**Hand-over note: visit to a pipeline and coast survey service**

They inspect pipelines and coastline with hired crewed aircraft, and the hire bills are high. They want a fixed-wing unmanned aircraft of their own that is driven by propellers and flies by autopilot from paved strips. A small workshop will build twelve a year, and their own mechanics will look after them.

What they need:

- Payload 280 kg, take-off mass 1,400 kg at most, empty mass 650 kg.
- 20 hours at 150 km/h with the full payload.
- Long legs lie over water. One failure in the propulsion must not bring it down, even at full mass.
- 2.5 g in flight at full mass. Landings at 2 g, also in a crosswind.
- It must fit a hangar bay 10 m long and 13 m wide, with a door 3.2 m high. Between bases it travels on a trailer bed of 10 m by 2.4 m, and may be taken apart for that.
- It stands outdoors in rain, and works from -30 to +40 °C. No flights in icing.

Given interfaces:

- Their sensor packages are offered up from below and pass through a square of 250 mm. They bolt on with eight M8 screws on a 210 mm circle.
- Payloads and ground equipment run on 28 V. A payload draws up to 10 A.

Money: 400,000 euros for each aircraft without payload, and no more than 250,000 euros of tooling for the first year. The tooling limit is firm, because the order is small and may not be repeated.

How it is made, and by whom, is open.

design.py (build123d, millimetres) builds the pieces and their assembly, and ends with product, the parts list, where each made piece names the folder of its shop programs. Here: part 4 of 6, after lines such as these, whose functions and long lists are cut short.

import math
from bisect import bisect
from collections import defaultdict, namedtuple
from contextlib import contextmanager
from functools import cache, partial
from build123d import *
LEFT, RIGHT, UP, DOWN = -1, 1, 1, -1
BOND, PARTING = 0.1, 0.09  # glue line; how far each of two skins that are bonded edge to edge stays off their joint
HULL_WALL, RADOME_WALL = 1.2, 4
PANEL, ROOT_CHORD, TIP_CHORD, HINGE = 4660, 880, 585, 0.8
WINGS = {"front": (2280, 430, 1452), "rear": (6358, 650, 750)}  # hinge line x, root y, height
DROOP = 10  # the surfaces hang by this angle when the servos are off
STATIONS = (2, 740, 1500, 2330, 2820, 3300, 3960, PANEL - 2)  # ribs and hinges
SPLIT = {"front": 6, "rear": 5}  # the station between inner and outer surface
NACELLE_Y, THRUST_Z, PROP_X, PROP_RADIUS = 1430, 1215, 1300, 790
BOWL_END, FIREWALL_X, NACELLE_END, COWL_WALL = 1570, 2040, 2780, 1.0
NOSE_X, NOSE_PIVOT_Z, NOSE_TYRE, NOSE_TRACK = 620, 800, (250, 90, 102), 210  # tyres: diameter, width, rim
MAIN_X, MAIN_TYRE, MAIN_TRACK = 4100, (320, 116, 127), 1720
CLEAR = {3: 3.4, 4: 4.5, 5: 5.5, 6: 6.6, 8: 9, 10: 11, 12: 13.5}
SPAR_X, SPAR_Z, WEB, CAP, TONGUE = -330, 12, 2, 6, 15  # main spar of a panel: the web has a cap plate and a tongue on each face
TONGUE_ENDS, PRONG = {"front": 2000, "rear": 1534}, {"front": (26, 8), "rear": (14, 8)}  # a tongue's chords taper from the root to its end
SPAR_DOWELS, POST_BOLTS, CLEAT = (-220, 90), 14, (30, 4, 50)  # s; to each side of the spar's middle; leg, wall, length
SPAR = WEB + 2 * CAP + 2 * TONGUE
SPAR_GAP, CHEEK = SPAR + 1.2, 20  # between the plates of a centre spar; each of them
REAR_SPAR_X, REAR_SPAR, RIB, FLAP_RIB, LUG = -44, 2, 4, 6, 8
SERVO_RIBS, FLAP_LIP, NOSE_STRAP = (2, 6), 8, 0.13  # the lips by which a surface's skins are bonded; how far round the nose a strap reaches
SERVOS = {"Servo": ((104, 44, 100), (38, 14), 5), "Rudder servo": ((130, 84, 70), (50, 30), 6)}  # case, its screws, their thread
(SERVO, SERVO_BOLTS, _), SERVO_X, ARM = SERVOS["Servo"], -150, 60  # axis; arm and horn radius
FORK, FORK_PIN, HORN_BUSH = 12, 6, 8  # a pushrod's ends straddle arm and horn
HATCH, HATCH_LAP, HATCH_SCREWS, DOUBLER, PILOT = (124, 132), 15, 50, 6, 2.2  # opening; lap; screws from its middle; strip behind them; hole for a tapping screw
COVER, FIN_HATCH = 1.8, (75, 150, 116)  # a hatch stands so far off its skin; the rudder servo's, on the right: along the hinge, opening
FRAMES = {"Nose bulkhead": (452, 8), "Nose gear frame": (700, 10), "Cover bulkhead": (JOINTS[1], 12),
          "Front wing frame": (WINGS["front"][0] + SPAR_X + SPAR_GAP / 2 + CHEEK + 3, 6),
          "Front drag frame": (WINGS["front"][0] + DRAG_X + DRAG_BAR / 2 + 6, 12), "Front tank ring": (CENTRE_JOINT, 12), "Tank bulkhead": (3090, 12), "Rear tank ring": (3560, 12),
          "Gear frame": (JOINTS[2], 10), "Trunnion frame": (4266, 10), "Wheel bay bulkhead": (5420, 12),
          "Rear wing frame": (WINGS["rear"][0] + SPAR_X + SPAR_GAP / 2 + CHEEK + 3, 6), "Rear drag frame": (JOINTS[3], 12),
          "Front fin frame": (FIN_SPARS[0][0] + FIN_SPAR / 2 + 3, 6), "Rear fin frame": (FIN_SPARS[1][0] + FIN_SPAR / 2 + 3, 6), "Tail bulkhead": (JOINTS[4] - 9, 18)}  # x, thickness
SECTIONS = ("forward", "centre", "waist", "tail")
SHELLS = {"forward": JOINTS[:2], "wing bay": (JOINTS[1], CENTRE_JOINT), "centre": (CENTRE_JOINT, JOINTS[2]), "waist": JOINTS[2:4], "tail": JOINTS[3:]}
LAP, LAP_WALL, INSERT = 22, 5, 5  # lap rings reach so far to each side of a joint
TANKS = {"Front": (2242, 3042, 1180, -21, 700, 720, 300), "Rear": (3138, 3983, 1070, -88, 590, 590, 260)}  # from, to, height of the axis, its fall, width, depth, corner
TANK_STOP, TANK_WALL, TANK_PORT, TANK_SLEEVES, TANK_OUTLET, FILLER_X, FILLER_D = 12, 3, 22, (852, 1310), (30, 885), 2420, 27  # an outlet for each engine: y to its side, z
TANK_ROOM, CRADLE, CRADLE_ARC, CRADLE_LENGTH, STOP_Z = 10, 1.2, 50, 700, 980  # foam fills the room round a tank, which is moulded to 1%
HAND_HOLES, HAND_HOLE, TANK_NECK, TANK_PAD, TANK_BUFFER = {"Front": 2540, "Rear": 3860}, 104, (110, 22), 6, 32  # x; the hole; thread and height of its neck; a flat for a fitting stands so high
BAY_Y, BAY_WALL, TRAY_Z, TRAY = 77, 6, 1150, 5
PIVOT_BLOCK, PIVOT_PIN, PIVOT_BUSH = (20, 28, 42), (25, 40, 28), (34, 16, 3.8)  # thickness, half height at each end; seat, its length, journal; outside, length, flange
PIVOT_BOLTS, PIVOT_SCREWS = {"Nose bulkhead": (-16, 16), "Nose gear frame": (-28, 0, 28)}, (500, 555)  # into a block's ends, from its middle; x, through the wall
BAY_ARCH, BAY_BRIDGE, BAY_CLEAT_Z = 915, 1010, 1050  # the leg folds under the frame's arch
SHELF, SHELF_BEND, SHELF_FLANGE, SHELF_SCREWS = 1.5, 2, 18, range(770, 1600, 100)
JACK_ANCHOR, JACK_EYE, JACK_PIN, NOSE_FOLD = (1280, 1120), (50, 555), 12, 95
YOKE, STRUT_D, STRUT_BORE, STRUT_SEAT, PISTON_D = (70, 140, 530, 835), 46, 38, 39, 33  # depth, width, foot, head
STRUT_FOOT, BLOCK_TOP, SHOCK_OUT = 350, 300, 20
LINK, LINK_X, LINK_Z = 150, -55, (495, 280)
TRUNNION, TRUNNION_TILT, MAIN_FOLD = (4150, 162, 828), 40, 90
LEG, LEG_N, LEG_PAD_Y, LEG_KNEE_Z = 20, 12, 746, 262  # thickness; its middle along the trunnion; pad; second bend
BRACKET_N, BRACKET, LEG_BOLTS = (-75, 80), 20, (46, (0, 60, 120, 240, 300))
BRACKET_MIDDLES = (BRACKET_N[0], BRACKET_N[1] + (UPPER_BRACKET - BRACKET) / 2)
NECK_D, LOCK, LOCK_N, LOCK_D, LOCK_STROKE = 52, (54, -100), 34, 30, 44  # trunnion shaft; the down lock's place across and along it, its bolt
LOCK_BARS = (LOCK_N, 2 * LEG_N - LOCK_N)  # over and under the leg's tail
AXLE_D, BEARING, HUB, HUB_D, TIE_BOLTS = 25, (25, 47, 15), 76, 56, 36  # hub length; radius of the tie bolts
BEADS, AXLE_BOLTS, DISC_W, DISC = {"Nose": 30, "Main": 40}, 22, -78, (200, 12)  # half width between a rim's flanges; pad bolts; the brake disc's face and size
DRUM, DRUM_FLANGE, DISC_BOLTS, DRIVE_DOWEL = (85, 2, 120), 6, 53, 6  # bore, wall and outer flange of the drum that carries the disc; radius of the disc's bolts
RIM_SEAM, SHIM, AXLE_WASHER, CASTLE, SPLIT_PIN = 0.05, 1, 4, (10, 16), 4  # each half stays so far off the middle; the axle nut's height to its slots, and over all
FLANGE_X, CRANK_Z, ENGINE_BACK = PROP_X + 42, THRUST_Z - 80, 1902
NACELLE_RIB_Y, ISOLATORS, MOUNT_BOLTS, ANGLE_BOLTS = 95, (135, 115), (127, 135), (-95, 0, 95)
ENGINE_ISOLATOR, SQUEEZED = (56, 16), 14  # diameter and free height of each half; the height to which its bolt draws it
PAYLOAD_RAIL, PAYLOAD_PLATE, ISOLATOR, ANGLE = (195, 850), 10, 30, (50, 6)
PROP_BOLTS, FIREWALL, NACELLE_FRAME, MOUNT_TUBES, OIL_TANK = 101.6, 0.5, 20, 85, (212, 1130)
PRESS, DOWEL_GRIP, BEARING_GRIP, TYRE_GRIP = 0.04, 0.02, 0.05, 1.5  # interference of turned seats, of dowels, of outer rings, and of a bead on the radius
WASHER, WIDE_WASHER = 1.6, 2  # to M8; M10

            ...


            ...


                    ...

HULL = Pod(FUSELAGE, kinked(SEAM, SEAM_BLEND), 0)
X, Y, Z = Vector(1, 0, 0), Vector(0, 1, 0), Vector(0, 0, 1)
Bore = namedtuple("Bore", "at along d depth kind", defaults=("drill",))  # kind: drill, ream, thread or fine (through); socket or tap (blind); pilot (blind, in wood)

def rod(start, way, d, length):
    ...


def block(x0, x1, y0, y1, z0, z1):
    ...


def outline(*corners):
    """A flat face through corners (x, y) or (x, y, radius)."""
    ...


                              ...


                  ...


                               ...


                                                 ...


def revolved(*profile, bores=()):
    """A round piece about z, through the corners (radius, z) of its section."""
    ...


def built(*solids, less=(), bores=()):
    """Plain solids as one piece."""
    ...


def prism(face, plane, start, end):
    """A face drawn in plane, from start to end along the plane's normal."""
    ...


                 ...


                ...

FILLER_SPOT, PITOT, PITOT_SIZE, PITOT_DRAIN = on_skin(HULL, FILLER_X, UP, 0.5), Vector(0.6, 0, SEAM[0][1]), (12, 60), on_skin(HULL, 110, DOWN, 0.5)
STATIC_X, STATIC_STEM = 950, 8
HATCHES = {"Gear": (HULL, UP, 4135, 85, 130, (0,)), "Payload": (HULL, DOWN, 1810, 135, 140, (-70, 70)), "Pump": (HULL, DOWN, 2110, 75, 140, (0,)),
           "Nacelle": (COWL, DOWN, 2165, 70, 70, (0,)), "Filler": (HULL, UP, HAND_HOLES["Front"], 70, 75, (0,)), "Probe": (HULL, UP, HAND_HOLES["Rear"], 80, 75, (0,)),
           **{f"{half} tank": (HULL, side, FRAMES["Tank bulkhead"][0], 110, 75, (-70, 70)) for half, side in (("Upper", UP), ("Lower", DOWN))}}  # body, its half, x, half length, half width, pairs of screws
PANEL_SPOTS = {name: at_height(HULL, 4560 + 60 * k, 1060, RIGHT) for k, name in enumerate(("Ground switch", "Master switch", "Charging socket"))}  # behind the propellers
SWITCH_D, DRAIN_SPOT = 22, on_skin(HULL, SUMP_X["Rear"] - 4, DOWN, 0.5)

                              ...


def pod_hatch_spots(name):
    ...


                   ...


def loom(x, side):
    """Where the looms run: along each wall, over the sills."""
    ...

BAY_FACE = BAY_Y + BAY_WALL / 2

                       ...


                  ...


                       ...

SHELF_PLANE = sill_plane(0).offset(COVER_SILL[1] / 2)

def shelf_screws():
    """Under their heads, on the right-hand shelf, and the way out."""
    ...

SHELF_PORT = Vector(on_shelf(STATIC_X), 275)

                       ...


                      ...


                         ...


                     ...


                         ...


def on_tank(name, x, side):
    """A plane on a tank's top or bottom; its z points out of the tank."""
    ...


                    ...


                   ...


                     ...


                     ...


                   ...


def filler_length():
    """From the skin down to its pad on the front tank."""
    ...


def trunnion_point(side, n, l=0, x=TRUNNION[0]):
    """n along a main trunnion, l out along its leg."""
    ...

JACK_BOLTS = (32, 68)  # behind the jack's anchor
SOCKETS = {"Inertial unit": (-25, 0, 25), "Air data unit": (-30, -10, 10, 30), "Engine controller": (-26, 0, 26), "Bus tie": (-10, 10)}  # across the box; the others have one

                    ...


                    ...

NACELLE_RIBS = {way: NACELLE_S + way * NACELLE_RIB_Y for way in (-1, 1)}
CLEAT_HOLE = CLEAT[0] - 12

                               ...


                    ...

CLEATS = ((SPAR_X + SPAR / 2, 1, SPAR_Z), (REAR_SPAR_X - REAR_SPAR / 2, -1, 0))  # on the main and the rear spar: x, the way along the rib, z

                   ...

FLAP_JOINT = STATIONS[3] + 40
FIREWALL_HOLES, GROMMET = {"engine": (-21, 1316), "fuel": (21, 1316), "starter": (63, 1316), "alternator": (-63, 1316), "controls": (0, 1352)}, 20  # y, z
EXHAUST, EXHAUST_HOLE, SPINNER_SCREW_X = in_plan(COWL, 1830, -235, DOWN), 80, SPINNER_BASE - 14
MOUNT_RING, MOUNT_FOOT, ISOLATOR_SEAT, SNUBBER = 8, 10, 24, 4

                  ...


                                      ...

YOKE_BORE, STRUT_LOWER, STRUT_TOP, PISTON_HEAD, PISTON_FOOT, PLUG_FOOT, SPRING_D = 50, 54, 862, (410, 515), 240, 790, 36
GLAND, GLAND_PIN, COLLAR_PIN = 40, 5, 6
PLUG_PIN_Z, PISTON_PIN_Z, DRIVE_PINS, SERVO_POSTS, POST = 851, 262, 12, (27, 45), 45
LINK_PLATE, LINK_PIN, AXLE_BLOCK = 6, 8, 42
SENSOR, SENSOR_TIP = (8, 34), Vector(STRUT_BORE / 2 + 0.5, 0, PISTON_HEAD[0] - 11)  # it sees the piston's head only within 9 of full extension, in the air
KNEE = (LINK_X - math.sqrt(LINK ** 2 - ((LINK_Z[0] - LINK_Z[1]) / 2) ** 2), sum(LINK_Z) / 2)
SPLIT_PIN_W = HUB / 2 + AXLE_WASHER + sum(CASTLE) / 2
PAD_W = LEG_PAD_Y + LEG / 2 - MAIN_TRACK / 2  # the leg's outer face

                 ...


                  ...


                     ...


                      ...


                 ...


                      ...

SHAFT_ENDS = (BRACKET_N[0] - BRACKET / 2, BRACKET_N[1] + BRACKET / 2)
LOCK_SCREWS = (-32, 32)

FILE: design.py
def make_servo(kind):
    """Its face lies on y = 0; it has a socket at each end for its two channels."""
    (length, width, depth), bolts, d = SERVOS[kind]
    case = prism(box(-length / 2, length / 2, -width / 2, width / 2, 5), Plane.XZ, 0, depth)
    sockets = [rod((way * length / 2, 30 - depth, 0), X * way, 16, 8) for way in (-1, 1)]
    return built(case, *sockets, less=[rod((0, 0, 0), -Y, 14.1, 20)], bores=[Bore((x, 0, z), -Y, d, 10) for x, z in four(*bolts)])


def make_servo_arm(radius):
    lever = prism(outline((-9, 9, 8.5), (-8, -radius - 8, 7.5), (8, -radius - 8, 7.5), (9, 9, 8.5)), Plane.XZ, -RIB - 1 - RIB, -RIB - 1)
    return built(rod((0, -19.9, 0), Y, 14, 26), lever, bores=[Bore((0, RIB + 1, -radius), Y, FORK_PIN + 0.05, RIB)])


def make_pushrod():
    """Along x from the servo's eye. A fork at each end loads its pin in double shear."""
    length, half, slot = -SERVO_X, FORK / 2, RIB / 2 + 0.1
    forks = [prism(outline((x - way * 7, -half, half - 0.5), (x + way * 26, -half), (x + way * 26, half), (x - way * 7, half, half - 0.5)), Plane.XY, -half, half) for x, way in ((0, 1), (length, -1))]
    return built(*forks, rod((25, 0, 0), X, 8, length - 50), less=[block(x - 20, x + 20, -FORK, FORK, -slot, slot) for x in (0, length)], bores=through([(0, 0), (length, 0)], FORK_PIN, FORK))


def drive_hub(d, below, stub, stub_d, pin):
    """An output that reaches stub into its case over z = 0, and drives by two pins."""
    return built(rod((0, 0, -below), Z, d, below - 0.2), rod((0, 0, -0.2), Z, stub_d, stub), *(rod((x, 0, -below), -Z, pin - 0.03, 10) for x in (-DRIVE_PINS, DRIVE_PINS)))


def make_steering_output(): return drive_hub(34, YOKE[3] + POST + 6 - STRUT_TOP - 8.2, 20, 14, 6)


def make_gear_actuator():
    """Its face lies on z = 0."""
    case = revolved((0, 80), (36, 80), (36, 46), (44, 42), (44, 0), (19, 0), (19, 16), (0, 16))
    return built(case, rod((0, 0, 62), X, 16, 46), bores=[Bore((x, y, 0), Z, 6, 14) for x, y in actuator_bolts()])


def make_actuator_output(): return built(rod((0, 0, 0.2), Z, 37.9, 15.7), *(rod((x, 0, 0.2), -Z, 7.97, 10) for x in (-DRIVE_PINS, DRIVE_PINS)))


JACK = Vector(NOSE_X + JACK_EYE[0] - JACK_ANCHOR[0], 0, JACK_EYE[1] - JACK_ANCHOR[1])  # from its anchor to its eye
JACK_TUBE = 455


def make_jack():
    eye = [rod((0, -10, 0), Y, 32, 20), block(-12, 12, -10, 10, 0, 32)]
    return built(*eye, rod((0, 0, 30), Z, 44, JACK_TUBE - 30), rod((0, 42, 32), Z, 46, 120), less=[rod((0, 0, 35), Z, 26.1, JACK_TUBE), rod((0, -11, 0), Y, JACK_PIN + 0.1, 22)])


def make_jack_rod():
    """From its eye."""
    return built(rod((0, -8, 0), Y, 26, 16), block(-7, 7, -8, 8, -70, 0), rod((0, 0, -50), -Z, 26, JACK_TUBE - 55), less=[rod((0, -9, 0), Y, JACK_PIN + 0.05, 18)])


def make_tyre(wheel):
    (d, width, rim_d), bead = tyre_size(wheel), BEADS[wheel]
    half = [(rim_d / 2 - TYRE_GRIP, bead), (rim_d / 2 + 12, bead), (rim_d / 2 + 24, width / 2, 16), (d / 2, width / 2, 0.4 * width)]
    return revolved(*half, *((r, -z, *rest) for r, z, *rest in reversed(half)))

def make_caliper():
    """With its carrier, which lies on the leg's inner face."""
    inner = PAD_W - LEG
    carrier = prism(box(-34, 100, -34, 34, 10), Plane.XY, inner - 5, inner)
    return built(carrier, prism(box(62, 113, -30, 30, 8), Plane.XY, inner - 1, DISC_W + 9), less=[rod((0, 0, DISC_W - DISC[1] - 0.3), Z, DISC[0] + 4, DISC[1] + 0.6)],
                 bores=[Bore((x, y, inner), -Z, CLEAR[8], 5) for x, y in four(AXLE_BOLTS, AXLE_BOLTS)])


def make_brake_unit():
    return built(block(-70, 70, -20, 20, 0, 4), block(-48, 48, -26, 26, 4, 60), rod((0, 0, 32), Y, 36, 56), bores=[Bore((x, 0, 4), -Z, CLEAR[5], 4) for x in (-60, 60)])


CYLINDERS = {LEFT: (1660, 1782), RIGHT: (1690, 1812)}
Cooler = namedtuple("Cooler", "back thickness half low high corner bolts")
COOLERS = {"Radiator": Cooler(1498, 40, 190, 980, 1080, 44, 100), "Oil cooler": Cooler(1540, 25, 120, 915, 967, 14, 60)}
AIR_FILTER = Vector(1525, 212, 1120)  # it stands behind a cheek inlet, in cold air and ahead of the exhaust
PLENUM_X, THROTTLE_Z, MUFFLER_X, MUFFLER_BOLTS, GEARBOX_X = 1600, 1285, 1765, [(1828, -25), (1828, 25)], 1400
CASE_FOOT, TURBO, TURBINE_OUT, BRUSHES = CRANK_Z - 95, Vector(1635, 0, 978), Vector(1665, -115, 978), Vector(GEARBOX_X - 12, 0, THRUST_Z + 52)


def cooler_bolts(name): return [Vector(c.back, side * c.bolts, (c.low + c.high) / 2) for c in [COOLERS[name]] for side in (LEFT, RIGHT)]


ENGINE_TAPS = [*(Bore((ENGINE_BACK, y, z), -X, 10, 22) for y, z in four(*ISOLATORS, (0, CRANK_Z))), *(Bore((PLENUM_X, 0, THROTTLE_Z + h), X, 5, 12) for h in (-38, 38)),
               *(Bore(spot, X, 6, 15) for name in COOLERS for spot in cooler_bolts(name)),
               *(Bore((x, y, CASE_FOOT), Z, 8, 18) for x, y in MUFFLER_BOLTS)]


def pipe(d, *corners):
    """Straight runs with round elbows."""
    points = [Vector(p) for p in corners]
    return [*(rod(a, b - a, d - 0.2 * k, (b - a).length) for k, (a, b) in enumerate(zip(points, points[1:]))), *(Pos(p) * Solid.make_sphere(d / 2 + 1.5) for p in points[1:-1])]


def turbo():
    """Four headers feed its turbine; its compressor draws from the air filter, and feeds the throttle."""
    (x, _, z), low, mouth = TURBO, CRANK_Z - 76, PLENUM_X - 60.1
    solids = [rod((x, -75, z), Y, 92, 60), rod((x, -20, z), Y, 50, 40), rod((x, 15, z), Y, 96, 50), block(x - 15, x + 15, -12, 12, z, CASE_FOOT + 5)]
    solids += pipe(50.4, (x, 60, z), (x, 140, z), AIR_FILTER - Z * 75, AIR_FILTER + Z * 20)
    for side, (a, b) in CYLINDERS.items():
        solids += pipe(30, (b, side * 215, CRANK_Z - 40), (b, side * 215, low), (a, side * 215, low))
        solids += pipe(32, (a, side * 215, CRANK_Z - 40), (a, side * 215, low), *([(a, 120, 1020), (a, -45, 1020)] if side == RIGHT else []), (x + 10, -45, z + 15))
    solids += pipe(40, (x, -60, z), (x, TURBINE_OUT.Y, z), TURBINE_OUT)
    return solids + pipe(36, (x - 25, 40, z + 10), (1545, 125, 1030), (1545, 125, 1230), (1519, 80, THROTTLE_Z), (1519, 0, THROTTLE_Z), (mouth, 0, THROTTLE_Z))


def make_engine():
    gearbox = outline(*both([(52, CRANK_Z - 45, 45), (78, THRUST_Z + 72, 62)]))
    solids = [prism(box(-80, 80, CASE_FOOT, CRANK_Z + 100, 30), Plane.YZ, 1500, 1870), prism(gearbox, Plane.YZ, GEARBOX_X, 1505), rod((1865, 0, CRANK_Z), X, 150, 30),
              prism(box(-55, 55, CRANK_Z + 90, 1332, 10), Plane.YZ, PLENUM_X, 1830),
              block(1825, 1845, -75, 75, 1302, 1330), block(BRUSHES.X - 8, GEARBOX_X + 5, -12, 12, BRUSHES.Z - 11.9, BRUSHES.Z + 10), *turbo()]
    for name in COOLERS:
        for x, y, z in cooler_bolts(name):
            solids += [block(x, x + 18, y - 10, y + 10, z - 12, CASE_FOOT + 60), block(x, x + 18, 0, y, CASE_FOOT + 45, CASE_FOOT + 60)]
    for side, row in CYLINDERS.items():
        for x in row:
            solids += [rod((x, 0, CRANK_Z), Y * side, 94, 190), *(rod((x, side * y, CRANK_Z), Y * side, 116, 4) for y in range(95, 180, 16)),
                       block(x - 58, x + 58, side * 185, side * 255, CRANK_Z - 56, CRANK_Z + 56), block(x - 45, x + 45, side * 250, side * 288, CRANK_Z - 34, CRANK_Z + 34),
                       rod((x, side * 40, 1290), (0, side * 170, -112), 30, 215)]
        for way in (UP, DOWN):
            solids += [rod((ENGINE_BACK, side * ISOLATORS[0], CRANK_Z + way * ISOLATORS[1]), -X, ENGINE_ISOLATOR[0], 28),
                       rod((ENGINE_BACK - 14, 0, CRANK_Z), (0, side * ISOLATORS[0], way * ISOLATORS[1]), 26, math.hypot(*ISOLATORS) - 12)]
    return built(*solids, less=[rod((GEARBOX_X, 0, THRUST_Z), X, 50.1, 80), rod((PLENUM_X, 0, THROTTLE_Z), X, 40, 60)], bores=ENGINE_TAPS)


def make_air_filter(): return revolved((0, 20), (24.8, 20), (24.8, 0), (30, 0), (30, 22), (42, 26), (38, 100), (0, 100))


def make_prop_shaft():
    """The pitch motor's leads run through it to its slip rings."""
    end, rings = FLANGE_X - GEARBOX_X - 79.9, FLANGE_X - BRUSHES.X
    return revolved((6, 10), (22.9, 10), (23.45, 9.4), (23.45, 0), (63, 0), (63, -14), (25, -14, 5), (25, rings + 9), (40, rings + 9), (40, rings - 9), (25, rings - 9), (25, end), (0, end), (0, rings), (6, rings),
                    bores=[Bore((x, y, 0), -Z, 8, 14) for x, y in prop_bolts()])


def make_muffler():
    """Its tailpipe stands clear of the cowl all round, and ends outside it."""
    point, out = EXHAUST
    tail = pipe(44, (MUFFLER_X + 10, -160, 985), point - out * 62, point + out * 16)
    return built(rod((MUFFLER_X, -185, 985), Y, 98, 370), rod(TURBINE_OUT, X, 40, MUFFLER_X - TURBINE_OUT.X), *tail, block(MUFFLER_X, 1842, -42, 42, CASE_FOOT - 10, CASE_FOOT),
                 less=[rod(point + out * 17, -out, 40, 60)], bores=[Bore((a, b, CASE_FOOT), -Z, CLEAR[8], 10) for a, b in MUFFLER_BOLTS])


def make_cooler(name):
    c = COOLERS[name]
    face, end = c.back - c.thickness, c.half - c.corner
    fins = [block(face, face + 8, a, b, z, z + 5) for z in range(c.low + 6, c.high - 8, 10) for a, b in ((10 - c.bolts, c.bolts - 10), (c.bolts + 10, end), (-end, -c.bolts - 10))]
    return built(prism(box(-c.half, c.half, c.low, c.high, c.corner), Plane.YZ, face, c.back), less=fins, bores=[Bore(spot, -X, CLEAR[6], c.thickness) for spot in cooler_bolts(name)])


def make_oil_tank():
    """Its pad lies on x = 0; its neck and dipstick point at the oil door."""
    return built(rod((-55, 0, -100), Z, 100, 200), rod((-55, 5, 80), (0, 0.6, 0.8), 36, 48), block(-16, 0, -14, 14, -75, 75), bores=[Bore((0, 0, h), -X, 6, 14) for h in (-60, 60)])


def make_throttle():
    """About the flap's spindle, which lies along y; the servo stands at its side."""
    return built(block(-30, 30, -28, 28, -28, 28), block(26, 30, -16, 16, -46, 46), block(-24, 22, 28, 84, -24, 24), less=[rod((-31, 0, 0), X, 40, 62), rod((0, -26, 0), Y, 8.1, 70)],
                 bores=[Bore((30, 0, h), -X, CLEAR[5], 4) for h in (-38, 38)])


def make_throttle_flap(): return built(rod((0, -25.9, 0), Y, 8, 69.8), rod((-0.75, 0, 0), X, 39.4, 1.5))


def make_payload_isolator():
    """A rubber buffer with a stud below and a tapped hole on top."""
    return revolved((0, -16), (4, -16), (4, 0), (25, 0), (25, 3), (21, ISOLATOR / 2, 20), (25, ISOLATOR - 3), (25, ISOLATOR), (4, ISOLATOR), (4, ISOLATOR - 14), (0, ISOLATOR - 14))


def make_engine_isolator():
    """One lies on each face of the mount's ring, and a bolt draws the pair down to its sleeve. Drawn at its free height."""
    d, height = ENGINE_ISOLATOR
    return revolved((8, -MOUNT_RING / 2), (ISOLATOR_SEAT / 2, -MOUNT_RING / 2), (ISOLATOR_SEAT / 2, 0), (d / 2, 0), (d / 2, height, 3), (8, height))


PROP_HUB = 76


def make_prop_hub():
    """Its nose holds the pitch motor."""
    mid = FLANGE_X - PROP_X
    hub = revolved((0, 150), (26, 150), (32, 140), (32, 4 + PROP_HUB), (66, 4 + PROP_HUB), (66, 4), (0, 4))
    return built(hub, rod((0, -92, mid), Y, 68, 184), less=[rod((0, 0, 0), Z, 47, 11), rod((0, -100, mid), Y, 30.1, 200), *(rod((0, way * 66, mid), Y * way, 52.1, 40) for way in (-1, 1))],
                 bores=[Bore((x, y, 4 + PROP_HUB), -Z, CLEAR[8], PROP_HUB) for x, y in prop_bolts()])


BLADE = [(130, 46, 44, 45), (190, 84, 36, 45), (280, 124, 24, 39), (420, 134, 16, 29), (600, 114, 10, 21), (730, 80, 6, 18), (PROP_RADIUS, 44, 3, 17)]  # radius, chord, thickness, angle


def lens(plane, c, t):
    """A section of two arcs, with chord c and thickness t."""
    return Wire([Edge.make_three_point_arc(*(plane.from_local_coords(Vector(p) * way) for p in ((-c / 2, 0), (0, t / 2), (c / 2, 0)))) for way in (1, -1)])


def make_blade():
    """Along z from the hub's centre; y points forward."""
    sections = [lens(Plane((0, 0, r), (cos(a), sin(a), 0), Z), c, t) for r, c, t, a in BLADE]
    return built(Solid.make_loft(sections), rod((0, 0, 0.5), Z, 30, 70), rod((0, 0, 66.1), Z, 52, 70))


def make_box(name):
    """An avionics box on its foot plate, with its sockets."""
    a, b, c = box_size(name)
    sockets = [rod((0, y, c), Z, 18, 10) for y in SOCKETS.get(name, (0,))]
    return built(prism(box(-a / 2 - 16, a / 2 + 16, -b / 2, b / 2, 6), Plane.XY, 0, 3), prism(box(-a / 2, a / 2, -b / 2, b / 2, 5), Plane.XY, 3, c), *sockets,
                 bores=[Bore((x, y, 3), -Z, CLEAR[4], 3) for x, y in box_feet(name)])


def make_panel_fitting(knob):
    """A switch or a capped socket; its collar lies on z = 0, outside."""
    return revolved((0, -34), (9, -34), (9, -12), (SWITCH_D / 2, -12), (SWITCH_D / 2, 0), (15, 0), (15, 3), (knob, 4), (knob, 9, 2), (0, 9))


def make_pump(): return built(block(-12, 12, -36, 36, 0, 4), rod((0, 0, 0), Z, 40, 110), rod((0, 0, 110), Z, 14, 16), bores=[Bore((0, y, 4), -Z, CLEAR[5], 4) for y in (-28, 28)])


# Fittings of polyethylene are spun into the tanks' holes until they weld; a flange lies on z = 0
SPUD, HOSE_TAIL = [(TANK_PORT / 2, -TANK_WALL), (TANK_PORT / 2, 0), (19, 0), (19, 4)], 25
TANK_GAP = TANKS["Rear"][0] - TANKS["Front"][1]


def make_tank_fitting(): return revolved((5, -TANK_WALL), *SPUD, (7, 4), (7, 30), (5, 30))
def make_tank_boss(): return revolved((9, -TANK_WALL), *SPUD, (HOSE_TAIL / 2, 4), (HOSE_TAIL / 2, 20), (HOSE_TAIL / 2 + 0.6, 20), (HOSE_TAIL / 2 - 0.6, 24), (9, 24))
def make_drain_valve(): return revolved((0, -TANK_WALL), *SPUD, (8, 4), (8, 26), (3, 26), (3, 34), (0, 34))
def make_tank_neck(): return revolved((48, -TANK_WALL), (HAND_HOLE / 2, -TANK_WALL), (HAND_HOLE / 2, 0), (64, 0), (64, 4), (TANK_NECK[0] / 2, 4), (TANK_NECK[0] / 2, TANK_NECK[1]), (48, TANK_NECK[1]))
TANK_CAP = [(TANK_NECK[0] / 2, 0), (TANK_NECK[0] / 2, -15), (60, -15), (60, 4, 2)]  # it seals on z = 0
def make_tank_cap(): return revolved((0, 0), *TANK_CAP, (0, 4))
def make_level_probe(): return revolved((0, -590), (6, -590), (6, 0), *TANK_CAP, (14, 4), (14, 20), (0, 20))
def make_tank_sleeve(): return make_fuel_hose(TANK_GAP - 10)
def make_hose_clip(): return built(make_sleeve(HOSE_TAIL + 7.4, HOSE_TAIL + 9, 9), rod((HOSE_TAIL / 2 + 8, -10, 4.5), Y, 8, 20))
def make_pad(length, width, thickness=TANK_ROOM): return built(block(-length / 2, length / 2, -width / 2, width / 2, 0, thickness))


def make_fuel_hose(length):
    """Between its cuffs it is convoluted, and gives as the tanks settle on their foam."""
    bore, outer, cuff = (HOSE_TAIL - 0.4) / 2, HOSE_TAIL / 2 + 4, 20
    folds = [(outer - 2.5 * (k % 2), z) for k, z in enumerate(steps(cuff, length - cuff, 2 * round((length - 2 * cuff) / 10) + 1))]
    return revolved((bore, 0), (outer, 0), *folds, (outer, length), (bore, length))


def filler_hose_length(): return filler_length() - 15


def make_filler():
    """Its flange lies on z = 0; the hose is clipped behind its barb."""
    r, body = HOSE_TAIL / 2, FILLER_D / 2 - 0.1
    return revolved((0, -29), (r - 0.6, -29), (r + 0.6, -25), (r, -25), (r, -9), (body, -9), (body, 0), (24, 0), (23, 1.5), (0, 1.5))


def make_loom_grommet(hole, length):
    r = hole / 2
    return revolved((r - 1.5, 2), (r + 2.5, 2), (r + 2.5, 0), (r + 0.4, 0), (r + 0.4, 1 - length), (r - 0.4, -length), (r - 1.5, -length))


def make_grommet():
    """Lines a hole through firewall and frame; its flange lies on z = 0."""
    r = GROMMET / 2 + 0.4
    return revolved((6.5, 3), (r + 4, 3), (r + 4, 0), (r, 0), (r, 2 - FIREWALL - NACELLE_FRAME), (r - 1, -FIREWALL - NACELLE_FRAME), (6.5, -FIREWALL - NACELLE_FRAME))


def make_ground_sensor(): return revolved((0, 0), (SENSOR[0] / 2, 0), (SENSOR[0] / 2, SENSOR[1] - 8), (3.2, SENSOR[1] - 8), (3.2, SENSOR[1]), (0, SENSOR[1]))
def make_pitot_head(): return revolved((2, 0), (PITOT_SIZE[0] / 2 - 0.05, 0), (PITOT_SIZE[0] / 2 - 0.05, PITOT_SIZE[1] - 12), (2.5, PITOT_SIZE[1] - 12), (2.5, PITOT_SIZE[1]), (2, PITOT_SIZE[1]))
def make_static_port(): return revolved((0.75, 0.6), (10, 0.6), (12, 0), (STATIC_STEM / 2, 0), (STATIC_STEM / 2, -8), (2.5, -8), (2.5, -20), (0.75, -20))
def make_gps_antenna(): return revolved((0, -12), (6.15, -12), (6.15, 0), (28, 0), (28, 14, 12), (0, 14))
def make_beacon(): return revolved((0, -12), (6.15, -12), (6.15, 0), (22, 0), (22, 8), (17, 8), (17, 42, 16), (0, 42))
def make_tip_lamp(): return revolved((0, -18), (4.9, -18), (4.9, 0), (11, 0), (11, 18, 10), (0, 18))


def make_blade_antenna():
    sections = [lens(Plane((x, 0, z)), c, t) for x, z, c, t in ((0, 0, 96, 18), (120, 345, 40, 8))]
    return built(Solid.make_loft(sections, ruled=True), rod((0, 0, -12), Z, 12.3, 14))


# ---------------------------------------------------------------- where each copy goes, and in what order
PLACES, BODIES = defaultdict(list), defaultdict(list, airframe=[])
JOINS, ORDER, AXES, LOOPS, COUPLES, DRIVES, STOPS, SPRINGS, CABLES = ([] for _ in range(9))
HAND = {LEFT: "left", RIGHT: "right"}
ACROSS_X, ACROSS_Y, FLAT = 0, 1, 2  # the axis along which a piece is its own mirror image


def at(origin, z=Z, x=None): return Plane(Vector(origin), x_dir=x, z_dir=Vector(z))
def listed(v): return [round(c, 4) for c in v]
def copies(name, piece): return [place * piece for place in PLACES[name]]


class Bench:
    """Fits pieces in a frame of its own. All is written for the right side; a left bench mirrors it."""

    def __init__(self, base=Plane.XY, side=RIGHT, body="airframe", steps=ORDER):
        self.base, self.side, self.body, self.steps = base, side, body, steps

    def point(self, p):
        x, y, z = self.base.from_local_coords(Vector(p))
        return Vector(x, y * self.side, z)

    def way(self, v): return self.point(v) - self.point((0, 0, 0))
    def on(self, body): return Bench(self.base, self.side, body, self.steps)
    def mirrored(self, side): return Bench(self.base, side, self.body, self.steps)

    def within(self, plane):
        origin, x, z = (self.base.from_local_coords(plane.origin + v) for v in (Vector(), plane.x_dir, plane.z_dir))
        return Bench(Plane(origin, x - origin, z - origin), self.side, self.body, self.steps)

    def step(self, names, way):
        """way: the move, or the moves, from its place outward; "along" sets it with the pieces of the last step."""
        if way == "along":
            self.steps[-1]["put"] += names
        elif isinstance(way, list):
            self.steps.append({"put": names, "path": [listed(self.way(move)) for move in way]})
        else:
            self.steps.append({"put": names, **({"from": listed(self.way(way).normalized()), "travel": round(way.length, 1)} if way is not None else {})})

    def put(self, name, planes, way=None, like=FLAT, **joins):
        names = []
        for p in planes if isinstance(planes, list) else [planes]:
            x, z = (self.way(v) * (self.side if like == k else 1) for k, v in ((ACROSS_X, p.x_dir), (FLAT, p.z_dir)))
            PLACES[name].append(Plane(self.point(p.origin), x, z).location)
            names.append(f"{name}-{len(PLACES[name])}")
        BODIES[self.body].extend(names)
        JOINS.extend([copy, other, kind] for copy in names for kind, others in joins.items() for other in others)
        self.step(list(names), way)
        return names

    def fit(self, name, planes, way=None, **joins):
        """A round or a handed piece."""
        return self.put(name, planes, way, ACROSS_Y, **joins)

    def screw(self, d, length, spots, out, grip=None, reach=2):
        """Cap screws of class 12.9 whose heads bear at these spots; with a grip, lock nuts too. Other threads get locking compound."""
        self.fit(f"Screw M{d}x{length}", [at(p, out) for p in spots], out * (length + reach))
        if grip:
            self.fit(f"Nut M{d}", [at(Vector(p) - out * grip, -out) for p in spots], -out * (length - grip + 2))

    def skin_screws(self, name, spots, lift=0):
        for p, n in spots:
            self.fit(name, at(p + n * lift, n), n * 20)

    @contextmanager
    def group(self, name, way):
        """What is put together aside, and then fitted as one."""
        aside = Bench(self.base, self.side, self.body, [])
        yield aside
        ORDER.append({"group": name, "steps": aside.steps})
        self.step([f"@{name}"], way)

    def joint(self, name, on, moves, point, axis, kind="hinge", **more):
        AXES.append({"name": name, "type": kind, "on": on, "moves": moves, "at": listed(self.point(point)), "axis": listed(self.way(axis) * (self.side if kind == "hinge" else 1)), **more})

    def loop(self, first, second, point, axis):
        LOOPS.append({"between": [first, second], "at": listed(self.point(point)), "axis": listed(self.way(axis))})


def drive(joint, unit, rated, peak, speed, brake=False):
    DRIVES.append({"joint": joint, "by": unit, "rated": rated, "peak": peak, "speed": speed, "brake": brake})


def across(x): return Plane.YZ.offset(x)
def spanwise(s): return Plane.XZ.offset(-s)
def pitched(angle, origin=(0, 0, 0)): return at(origin, (sin(angle), 0, cos(angle)), (cos(angle), 0, -sin(angle)))


def doublers(spots, depth):
    """Where the strips lie that take a hatch's screws, two each."""
    ends = [(p - n * (depth + DOUBLER / 2), n) for p, n in spots]
    return [at((p + q) / 2, (q - p).cross((n + m).cross(q - p)), q - p) for (p, n), (q, m) in zip(ends[::2], ends[1::2])]


def put_frame(bench, name, way, **joins):
    """In a metal frame, grommets line the looms' holes."""
    names = bench.put(name, across(FRAMES[name][0]), way, **joins)
    if FRAMES[name][1] < 12:
        bench.fit("Loom grommet", [at(loom(FRAMES[name][0], side) - X * FRAMES[name][1] / 2, -X) for side in (LEFT, RIGHT)], -X * 14, press=names)
    return names


def fit_ring(bench, name, wall, spots, way, **joins):
    """A lap ring gets its inserts before it is bonded in, and the nose ring its shim."""
    with bench.group(f"{name.lower()} {len(PLACES[name]) + 1}", way) as aside:
        ring = aside.fit(name, Plane.XY, **({} if name == "Nose ring" else joins))
        for p, n in spots:
            aside.fit("Insert", at(p - n * (wall + 0.2 + INSERT), n), n * 10, press=ring)
        if name == "Nose ring":
            aside.fit("Nose shim", Plane.XY, -X * 60, glue=ring + joins["glue"])


def fit_sills(bench, k, notched):
    sills = []
    for side in (LEFT, RIGHT):
        if k == 0:
            sills += bench.put(f"Cover sill {HAND[side]}", sill_plane(0), Y * side * 80)
        else:
            sills += bench.mirrored(side).put(f"{SECTIONS[k].title()} sill", sill_plane(k), Y * 80, glue=notched)
    return sills


def fit_doublers(bench, names, skin):
    spots = [spot for name in names for spot in pod_hatch_spots(name)]
    pod, side, *_ = HATCHES[names[0]]
    bench.put("Hatch doubler", doublers(spots, HULL_WALL + 2 * BOND if pod is HULL else COWL_WALL + 3 * BOND), Z * -side * 30, glue=skin)


def fit_hatch(bench, name):
    bench.fit(f"{name} hatch", Plane.XY, Z * HATCHES[name][1] * 60)
    bench.skin_screws("Tapping screw", pod_hatch_spots(name), COVER)


def fit_straps(bench, name, frame):
    """Both go round the frame at their joint."""
    return {side: bench.fit(f"{half} {name.lower()} strap", Plane.XY, Z * side * 600, glue=frame) for side, half in ((DOWN, "Lower"), (UP, "Upper"))}


def fit_shell(bench, side, name, inside):
    """A shell goes on from below or above, with the strips for its hatches' screws."""
    piece, way = f"{'Upper' if side == UP else 'Lower'} {name} shell", Z * (-620 if side == DOWN else 700)
    hatches = hatches_in(side, *SHELLS[name])
    if not hatches:
        return bench.fit(piece, Plane.XY, way, glue=inside)
    with bench.group(piece.lower(), way) as aside:
        skin = aside.fit(piece, Plane.XY, glue=inside)
        fit_doublers(aside, hatches, skin)
        for fitting, (point, out) in PANEL_SPOTS.items() if name == "waist" else ():
            aside.fit(fitting, at(point, out), out * 50)
            aside.fit("Switch nut", at(point - out * (HULL_WALL + 0.4), -out, out.cross(Z)), -out * 40)
    return skin


def fit_centre_spar(bench, wing, way, frame):
    x, _, z = WINGS[wing]
    spar, reach = bench.within(at((x + SPAR_X, 0, z + SPAR_Z), X, Y)), (SPAR_GAP + CHEEK) / 2
    stack = spar.put(f"{wing.title()} centre spar", Plane.XY.offset(reach), way, glue=frame)
    blocks = spar.put("Spar block", [at((y, 0, 0), Z, X) for y in spar_blocks(wing)], -Z * 80)
    stack += spar.put(f"{wing.title()} centre spar", Plane.XY.offset(-reach), way)
    for y, spacer in zip(spar_blocks(wing), blocks):
        spar.fit("Dowel 10x80", [at((a, h, -40)) for a, h in spar_dowels([y])], -Z * 90, press=[*stack, spacer])
    spar.screw(10, 110, [(y, h, -reach - CHEEK / 2) for y, h in spar_bolts(wing)], -Z, SPAR_GAP + 2 * CHEEK + 6)
    spar.fit("Pin nut", [at((y, h, reach + CHEEK / 2), Z, X * y) for y, h in wing_pins(wing)], Z * 30)
    spar.screw(5, 12, [(y, h, reach + CHEEK / 2 + 3) for y, h in anchor_screws(wing_pins(wing))], Z)


def fit_tank(bench, name):
    """The tank with its fittings, bedded in its cradle and ring. Returns its ring, its saddles and its bosses."""
    x0, x1, _, fall, width, depth, _ = TANKS[name]
    x, bed, along = FRAMES[f"{name} tank ring"][0], on_tank(name, cradle_x(name), DOWN), Vector(x1 - x0, 0, fall).normalized()
    with bench.group(f"{name.lower()} tank", X * 400) as aside:
        tank = aside.put(f"{name} tank", Plane.XY)
        end, way = (x1, X) if name == "Front" else (x0, -X)
        bosses = aside.fit("Tank boss", [at((end, 0, z), way) for z in TANK_SLEEVES], way * 30, weld=tank)
        if name == "Front":
            aside.fit("Tank fitting", [at((x0, side * TANK_OUTLET[0], TANK_OUTLET[1]), -X) for side in (LEFT, RIGHT)], -X * 30, weld=tank)
        with aside.group(f"{name.lower()} cradle", bed.z_dir * 130) as under_it:
            cradle = under_it.fit(f"{name} cradle", bed)
            under_it.fit(f"{name} cradle pad", bed, -bed.z_dir * 130, glue=cradle)
        ring = put_frame(aside, f"{name} tank ring", along * 520, glue=cradle)
        top = on_tank(name, x, UP)
        pads = [top, *(at(top.origin + Vector(0, side * width / 2, -depth / 2), Y * side, along) for side in (LEFT, RIGHT))]
        aside.fit("Ring pad", pads, along * 60, glue=ring)
        feet = [aside.put(f"{name} {end} saddle", across(x), -Z * 130, glue=cradle)[0] for end, x in saddles(name).items()]
        aside.fit("Drain valve", sump_port(name), sump_port(name).z_dir * 40, weld=tank)
        if name == "Front":
            bosses += aside.fit("Tank boss", filler_port(), filler_port().z_dir * 40, weld=tank)
        neck = hand_hole(name)
        aside.fit("Tank neck", neck, neck.z_dir * 30, weld=tank)
        aside.fit("Tank cap" if name == "Front" else "Level probe", neck.offset(TANK_NECK[1]), neck.z_dir * (30 if name == "Front" else 600))
    return ring, feet, bosses


def fit_tank_stop(bench, frame, x, way, stop="Tank stop", depth=TANK_STOP):
    """On a frame's face at x, toward a tank."""
    seat = bench.put(stop, across(x + way * depth / 2), X * way * 40, glue=frame) if depth else frame
    bench.fit("Stop pad", at((x + way * depth, 0, STOP_Z), X * way, Y), X * way * 40, glue=seat)


def fit_trunnion(bench, side):
    """The main leg's shaft, in its two brackets, with the actuator under it."""
    name = f"{HAND[side]} main gear"
    with bench.mirrored(side).within(at(trunnion_point(RIGHT, 0), trunnion_point(RIGHT, 1) - trunnion_point(RIGHT, 0), X)).group(f"{name} trunnion", X * 300) as unit:
        lower = unit.put("Lower bracket", Plane.XY.offset(BRACKET_N[0]))
        unit.fit("Trunnion bush", at((0, 0, BRACKET_N[0] + BRACKET / 2)), Z * 40, press=lower)
        face = at((0, 0, SHAFT_ENDS[0]), -Z, X)
        actuator = unit.fit("Gear actuator", face, -Z * 40) + unit.on(name).fit("Gear actuator output", face, "along")
        unit.screw(6, 30, [(x, y, BRACKET_N[0] + BRACKET / 2) for x, y in actuator_bolts()], Z)
        unit.on(name).put("Trunnion shaft", Plane.XY, Z * 60, ACROSS_X)
        bush = unit.fit("Trunnion bush", at((0, 0, BRACKET_N[1] - BRACKET / 2), -Z), Z * 50)
        unit.put("Upper bracket", Plane.XY.offset(BRACKET_MIDDLES[1]), Z * 50, press=bush)
    Bench(unit.base, side, steps=bench.steps).fit("Lock bar", [at((0, LOCK[1], n), Z, X) for n in LOCK_BARS], X * 300)
    unit.joint(name, "airframe", name, (0, 0, 0), -Z, range=[0, MAIN_FOLD], after={f"{HAND[side]} down lock": LOCK_STROKE})
    drive(name, actuator, 300, 450, 9, True)
    return Bench(unit.base, side, name)


def fit_spacer(bench, z, way):
    """A spacer that stands on z, with its shim; between the cones, the shim is chosen to leave 0.02 to 0.1 of end play with the nut tight."""
    bench.fit("Axle spacer", at((0, 0, z)), way)
    bench.fit("Bearing shim", at((0, 0, z + HUB - 2 * BEARING[2] - SHIM)), way)


def fit_wheel(bench, kind, name):
    """bench: z along the axle, outboard from the tyre's middle."""
    with bench.group(name, Z * 150) as aside:
        wheel = aside.on(name)
        hub = wheel.fit("Wheel hub", Plane.XY)
        for way, rim_name in ((DOWN, f"Inner {kind.lower()} rim"), (UP, f"{kind} rim")):
            seat = at((0, 0, way * (HUB / 2 - BEARING[2])), Z * way, X)
            wheel.fit("Bearing outer ring", seat, Z * way * 30, press=hub)
            aside.fit("Bearing inner ring", seat, "along")
            wheel.put(rim_name, at((0, 0, 0), Z * way, X), Z * way * 80, ACROSS_X)
            if way == DOWN:
                fit_spacer(aside, BEARING[2] - HUB / 2, Z * 80)
                tyre = wheel.fit(f"{kind} tyre", Plane.XY, Z * 120)
        if kind == "Main":
            with wheel.group(f"{name} disc", -Z * 60) as brake:
                drum = brake.put("Disc drum", at((0, 0, 0), Z, -X), None, ACROSS_X)
                for length, r, z, way in ((10, TIE_BOLTS, -7 - DRUM_FLANGE, UP), (18, DISC_BOLTS, DISC_W + DRUM_FLANGE, DOWN)):
                    brake.fit(f"Dowel 6x{length}", [at((x, -y, z), Z * way) for x, y in drive_dowels(r)], Z * way * 20, press=drum)
                brake.put("Brake disc", at((0, 0, DISC_W - DISC[1] / 2), Z, -X), -Z * 30, ACROSS_X)
                brake.screw(6, 30, [(x, y, DISC_W - DISC[1]) for x, y in disc_bolts()], -Z)
                brake.fit("Disc nut", [at((x, y, DISC_W + DRUM_FLANGE), Z, (-y, x, 0)) for x, y in disc_bolts()], Z * 14)
            wheel.screw(6, 30, [(x, y, -7 - DRUM_FLANGE) for x, y in tie_bolts()], -Z, 14 + DRUM_FLANGE)
        else:
            wheel.screw(6, 25, [(x, y, -7) for x, y in tie_bolts()], -Z, 14)
    bench.fit("Axle washer", at((0, 0, HUB / 2)), Z * 40)
    bench.fit("Castle nut", at((0, 0, HUB / 2 + AXLE_WASHER), Z, X), Z * 40)
    bench.fit("Split pin", at((0, 0, SPLIT_PIN_W), Z, X), X * 40)
    bench.joint(name, bench.body, name, (0, 0, 0), -Z)
    return [name, tyre[0]]


def fit_main_leg(trunnion):
    side = trunnion.side
    trunnion.fit(f"Main leg {HAND[side]}", Plane.XY, Y * 300)
    trunnion.screw(12, 35, [(x, y, LEG_N + LEG / 2) for x, y in leg_bolts()], Z, reach=85)
    name, seat = f"{HAND[side]} down lock", at((*LOCK, LOCK_N + BRACKET / 2), Z, X)
    lock = trunnion.on("airframe").fit("Down lock", seat, Z * 60) + trunnion.on(name).fit("Lock bolt", seat, "along")
    trunnion.on("airframe").screw(6, 16, [seat.origin + Vector(x, 0, 5) for x in LOCK_SCREWS], Z)
    trunnion.joint(name, "airframe", name, seat.origin, Z, "slide", range=[0, LOCK_STROKE])
    drive(name, lock, 400, 600, 40)
    axle = Bench(at((MAIN_X, MAIN_TRACK / 2, MAIN_TYRE[0] / 2), Y, X), side, trunnion.body)
    axle.fit("Main axle", Plane.XY, Z * 40)
    wheel = fit_wheel(axle, "Main", f"{HAND[side]} main wheel")
    axle.fit("Brake caliper", Plane.XY, X * 160)
    axle.screw(8, 35, [(x, y, PAD_W - LEG - 5) for x, y in four(AXLE_BOLTS, AXLE_BOLTS)], -Z)
    return wheel


def fit_nose_bay(bench, bulkhead):
    """The box that carries the nose gear. Returns its walls, and what the skin is bonded to."""
    walls, blocks, inside = [], [], BAY_Y - BAY_WALL / 2
    for side, hand in HAND.items():
        with bench.mirrored(side).group(f"{hand} bay wall", -X * 40) as aside:
            walls += aside.put("Bay wall", spanwise(BAY_Y), glue=bulkhead)
            blocks += aside.put("Pivot block", at((NOSE_X, BAY_FACE + PIVOT_BLOCK[0] / 2, NOSE_PIVOT_Z), -Y, X), Y * 30, glue=walls[-1:])
            aside.fit("Yoke bush", at((NOSE_X, inside, NOSE_PIVOT_Z), -Y), -Y * 30, press=walls[-1:] + blocks[-1:])
            aside.screw(8, 20, [(x, inside, NOSE_PIVOT_Z) for x in PIVOT_SCREWS], -Y)
    x, wall = front("Cover bulkhead"), CLEAT[1]
    for y, way in bay_cleats():
        bench.put("Cleat", at((x, y, BAY_CLEAT_Z), Z * -way, -X), (Y * way - X) * 20)
    bench.fit("Washer M6", [at((back("Cover bulkhead"), y, z), X) for y, z in bay_cleat_bolts()], X * 10)
    bench.screw(6, 30, [(x - wall, y, z) for y, z in bay_cleat_bolts()], -X, wall + FRAMES["Cover bulkhead"][1] + WASHER)
    for side in (LEFT, RIGHT):
        bench.screw(6, 25, [(x - CLEAT_HOLE, side * (BAY_FACE + wall), BAY_CLEAT_Z + h) for h in (-POST_BOLTS, POST_BOLTS)], Y * side, BAY_WALL + 2 * wall)
    frames = []
    for name, way, face, out in (("Nose gear frame", Z * 400, back, X), ("Nose bulkhead", -X * 40, front, -X)):
        frames += bench.put(name, across(FRAMES[name][0]), way, glue=walls + blocks)
        bench.screw(8, 25, [(face(name), y, z) for y, z in pivot_bolts(name)], out)
    sills = fit_sills(bench, 0, [])
    for side, wall, sill in zip(HAND, walls, sills):
        here = bench.mirrored(side)
        shelf = here.fit(f"Bay shelf {HAND[side]}", SHELF_PLANE, Z * 200, glue=[wall, sill, frames[0], *bulkhead])
        here.skin_screws("Button screw M4x8", [spot for spots in shelf_screws().values() for spot in spots])
        here.within(SHELF_PLANE).fit("Loom grommet", at(SHELF_PORT + Z * SHELF), Z * 14, press=shelf)
    return walls, frames + sills

def fit_nose_gear(bench):
    leg = bench.within(at((NOSE_X, 0, 0), Z, X))
    depth, width, foot, head = YOKE
    with leg.on("nose strut").group("nose leg", Z * 1100) as aside:
        piston, yoke = aside.on("nose piston"), aside.on("nose yoke")
        strut = aside.fit("Strut", Plane.XY)
        gland = aside.fit("Gland", at((0, 0, STRUT_FOOT), -Z, X), -Z * 60, press=strut)
        for way in (Y, -Y):
            aside.fit("Dowel 5x10", at(way * (STRUT_LOWER / 2 - 10.2) + Z * (STRUT_FOOT + GLAND / 2), way), way * 20, press=strut + gland)
        steering = aside.put("Steering collar", Plane.XY.offset(LINK_Z[0]), Z * 400, press=strut)
        aside.fit("Dowel 6x14", at((20.8, 0, LINK_Z[0]), X), X * 20, press=strut + steering)
        ram = piston.fit("Piston", Plane.XY, Z * 650)
        axle_block = piston.fit("Axle block", Plane.XY, -Z * 80, glue=ram)
        piston.fit("Dowel 8x40", at((0, -20, PISTON_PIN_Z), Y), Y * 60, press=axle_block + ram)
        spring = aside.fit("Strut spring", at((0, 0, PISTON_HEAD[1])), Z * 400)
        with yoke.group("yoke", Z * 400) as bushed:
            casting = bushed.fit("Yoke", Plane.XY)
            for z, way in ((foot, DOWN), (head, UP)):
                bushed.fit("Strut bush", at((0, 0, z), Z * way), Z * way * 50, press=casting)
        collar = aside.fit("Strut collar", Plane.XY, Z * 50)
        plug = aside.fit("Strut plug", Plane.XY, Z * 100)
        aside.fit("Dowel 8x55", at((-27.5, 0, PLUG_PIN_Z), X), X * 80, press=strut + collar + plug)
        yoke.fit("Servo post", [at((x, y, head)) for x, y in four(*SERVO_POSTS)], Z * 60)
        with yoke.group("steering servo", Z * 60) as top:
            top.put("Servo plate", Plane.XY.offset(head + POST + 3))
            servo = top.fit("Steering servo", at((0, 0, head + POST + 6), X, -Y), Z * 60) + top.on("nose strut").fit("Steering servo output", at((0, 0, head + POST + 6), Z, Y), "along")
            top.screw(5, 14, [(x, y, head + POST) for x, y in four(*SERVO_BOLTS[::-1])], -Z)
        yoke.screw(5, 60, [(x, y, head + POST + 6) for x, y in four(*SERVO_POSTS)], Z)
    for side in (LEFT, RIGHT):
        leg.on("nose yoke").fit("Trunnion pin", at((0, side * width / 2, NOSE_PIVOT_Z), Y * side), Y * side * 75, press=casting)

    top, knee, low = (Vector(x, 0, z) for x, z in ((LINK_X, LINK_Z[0]), KNEE, (LINK_X, LINK_Z[1])))
    for body, start, end, y, pin in (("upper link", top, knee, AXLE_BLOCK / 2 - LINK_PLATE / 2, 40), ("lower link", knee, low, AXLE_BLOCK / 2 + LINK_PLATE / 2 + 0.1, 55)):
        plates = [leg.on(body).put("Torque link", at(start + Y * side * y, Y, end - start), Y * side * 40)[0] for side in (LEFT, RIGHT)]
        leg.on(body).fit(f"Dowel 8x{pin}", at(start - Y * pin / 2, Y), Y * 80, press=plates)
    leg.on("nose piston").fit("Dowel 8x55", at(low - Y * 27.5, Y), Y * 80, press=axle_block)

    leg.on("nose strut").fit("Ground sensor", at(SENSOR_TIP, X), X * 20)
    leg.on("nose strut").fit("Sensor nut", at(((STRUT_LOWER + PRESS) / 2, 0, SENSOR_TIP.Z), X), X * 30)
    hub = Vector(0, 0, NOSE_TYRE[0] / 2)
    leg.on("nose piston").fit("Nose axle", at(hub, Y, X), Y * 210, glue=axle_block)
    wheels = []
    for side in (LEFT, RIGHT):
        axle = leg.on("nose piston").mirrored(side).within(at(hub + Y * NOSE_TRACK / 2, Y, X))
        fit_spacer(axle, (AXLE_BLOCK - NOSE_TRACK) / 2, Z * 160)
        wheels.append(fit_wheel(axle, "Nose", f"{HAND[side]} nose wheel"))

    anchor, way = Vector(JACK_ANCHOR[0], 0, JACK_ANCHOR[1]), JACK.normalized()
    eye, sideways = anchor + JACK, Y.cross(way)
    jack = bench.on("jack").fit("Jack", at(anchor, way, sideways), [X * 60, -Z * 600]) + bench.on("jack rod").fit("Jack rod", at(eye, way, sideways), "along")
    bench.on("nose yoke").fit("Dowel 12x32", at(eye - Y * 16, Y), Y * 60, press=casting)
    bracket = bench.put("Jack bracket", at(anchor, Z, X), [X * 60, Z * 100])
    for out in (Y, -Y):
        bench.screw(8, 20, [anchor + X * x + out * BAY_FACE for x in JACK_BOLTS], out)
    bench.fit("Dowel 12x60", at(anchor - Y * 30, Y), Y * 120, press=bracket)

    folded = Vector(*JACK_EYE[:1], 0, JACK_EYE[1] - NOSE_PIVOT_Z).rotate(Axis.Y, -NOSE_FOLD) + Vector(NOSE_X, 0, NOSE_PIVOT_Z)
    leg.joint("nose gear", "airframe", "nose yoke", (0, 0, NOSE_PIVOT_Z), -Y)
    bench.joint("jack swing", "airframe", "jack", anchor, Y)
    bench.joint("nose jack", "jack", "jack rod", anchor, -way, "slide", range=[0, round(JACK.length - (folded - anchor).length)])
    bench.loop("jack rod", "nose yoke", eye, Y)
    drive("nose jack", jack, 4000, 6000, 30, True)
    leg.joint("steering", "nose yoke", "nose strut", (0, 0, foot), Z, range=[-30, 30])
    drive("steering", servo, 40, 60, 30)
    travel = [-SHOCK_OUT, STRUT_FOOT - 4 - BLOCK_TOP]
    leg.joint("shock", "nose strut", "nose piston", (0, 0, STRUT_FOOT), Z, "slide", range=travel)
    STOPS.extend({"joint": "shock", "at": end, "between": pair + gland} for end, pair in zip(travel, (ram, axle_block)))
    SPRINGS.append({"copy": spring[0], "from": ["nose piston", [NOSE_X, 0, PISTON_HEAD[1]]], "to": ["nose strut", [NOSE_X, 0, PLUG_FOOT]]})
    leg.joint("upper link", "nose strut", "upper link", top, Y)
    leg.joint("link knee", "upper link", "lower link", knee, Y)
    leg.loop("lower link", "nose piston", low, Y)
    return wheels


def fit_servo(bench, name, s, droop, kind="Servo", way=DOWN):
    """bench: x aft from a hinge line, y along it; the servo is screwed to the rib at s."""
    face, (_, bolts, d) = (SERVO_X, s - RIB / 2, 0), SERVOS[kind]
    unit = bench.put(kind, at(face, Z, X), Z * way * 170, ACROSS_X) + bench.on(f"{name} arm").put(f"{kind} arm", pitched(droop, face), "along", ACROSS_X)
    bench.screw(d, 12, [(x, s + RIB / 2, z) for x, z in four(*bolts, (SERVO_X, 0))], Y)
    return unit


def fit_horn(bench, name, s, radius, way, rib):
    with bench.group(f"{bench.body} horn", way) as aside:
        horn = aside.put(name, spanwise(s))
        aside.fit("Horn bush", at((0, s - RIB / 2, -radius), Y), Y * 10, press=horn)
    JOINS.append([*horn, *rib, "glue"])


def fit_pushrod(bench, name, s, droop, radius, unit, swing, speed, torque=40):
    pin, link = pitched(droop).from_local_coords((0, s + 1 + RIB, -radius)), bench.on(f"{name} rod")
    link.put("Pushrod", at(pin + X * SERVO_X, Y, X), -Z * 40)
    for p in (pin + X * SERVO_X, pin):
        link.fit("Shoulder screw", at(p - Y * FORK / 2, Y), Y * 25)
        link.fit("Nut M5", at(p - Y * FORK / 2, -Y), -Y * 12)
    bench.joint(f"{name} servo", "airframe", f"{name} arm", (SERVO_X, s, 0), Y, range=[end - droop for end in swing])
    bench.joint(f"{name} rod end", f"{name} arm", f"{name} rod", pin + X * SERVO_X, Y)
    bench.joint(name, "airframe", name, (0, s, 0), Y)
    bench.loop(f"{name} rod", name, pin, Y)
    drive(f"{name} servo", unit, torque, 1.5 * torque, speed)


SURFACES = {"front": (("flap", "aileron"), (-15, 25), 60), "rear": (("elevator", "elevon"), (-20, 20), 100)}  # inner and outer; up and down; degrees a second


def flap_skin_name(wing, part, hand): return f"{'Root' if part == 'root' else wing.title() + ' ' + part} flap skin {HAND[hand]}"


def fit_flap(panel, wing, name, outer):
    first, last = (SPLIT[wing], len(STATIONS) - 1) if outer else (0, SPLIT[wing])
    parts, side = ("tip",) if outer else ("root", "middle"), panel.side
    with panel.on(name).within(pitched(DROOP)).group(name, Vector(cos(DROOP), 0, sin(DROOP)) * 150) as flap:
        lower = {part: flap.fit(flap_skin_name(wing, part, -side), at((0, 0, 0), -Z, X), None if part == parts[0] else -Z * 40) for part in parts}
        ribs = defaultdict(list)
        for k in range(first, last + 1):
            s = STATIONS[k] + rib_offset(k) if k < last else STATIONS[k] - 3 - FLAP_RIB
            part = parts[s > FLAP_JOINT and not outer]
            rib = flap.put(f"Flap rib {k + 1}", spanwise(s + FLAP_RIB / 2), Z * 60, glue=lower[part])
            ribs[part] += rib
            if k in SERVO_RIBS and k < last:
                fit_horn(flap, "Horn", s - RIB / 2, ARM, Z * 110, rib)
        if not outer:
            splice = flap.put("Flap splice", spanwise(FLAP_JOINT), Z * 60, glue=lower["root"] + lower["middle"])
            ribs = {part: ribs[part] + splice for part in parts}
        for part in parts:
            flap.fit(flap_skin_name(wing, part, side), Plane.XY, Z * 60, glue=ribs[part] + lower[part])


def fit_spar(panel, wing):
    """Returns the cap plate and the tongue on its front and on its back."""
    web, faces, end = panel.put("Spar web", across(SPAR_X)), {}, TONGUE_ENDS[wing]
    for way in (-1, 1):
        cap = panel.put("Spar cap" if wing == "front" else "Rear wing spar cap", across(SPAR_X + way * (WEB + CAP) / 2), X * way * 60, glue=web)
        seat = at((SPAR_X + way * (SPAR - TONGUE) / 2, 0, SPAR_Z), X * way, Y)
        faces[way] = cap + panel.fit("Tongue" if wing == "front" else "Rear tongue", seat, X * way * 60, glue=cap)
    panel.fit("Dowel 10x40", [at((SPAR_X - 20, s, SPAR_Z), X) for s in SPAR_DOWELS], -X * 50, press=web + faces[-1] + faces[1])
    bolts = [spot for spot in post_bolts(PANEL) if wing == "rear" or spot not in cleat_bolts(SPAR_Z)]
    panel.screw(6, 55, [(SPAR_X - SPAR / 2, s, z) for s, z in bolts if s < end], -X, SPAR)
    panel.screw(6, 25, [(SPAR_X - WEB / 2 - CAP, s, z) for s, z in bolts if s > end], -X, WEB + 2 * CAP)
    return faces


def fit_cleats(panel):
    wall = CLEAT[1]
    for (x, along, z), grip, length in zip(CLEATS, (SPAR, REAR_SPAR), (60, 16)):
        for way, s in NACELLE_RIBS.items():
            panel.put("Cleat", at((x, s + way * 3, z), Z * along * way, X * along), (X * along + Y * way) * 30)
            panel.screw(6, 20, [(x + along * CLEAT_HOLE, s + way * (3 + wall), z + h) for h in (-POST_BOLTS, POST_BOLTS)], Y * way, 6 + wall)
        panel.screw(6, length, [(x - along * grip, s, h) for s, h in cleat_bolts(z)], X * -along, grip + wall)
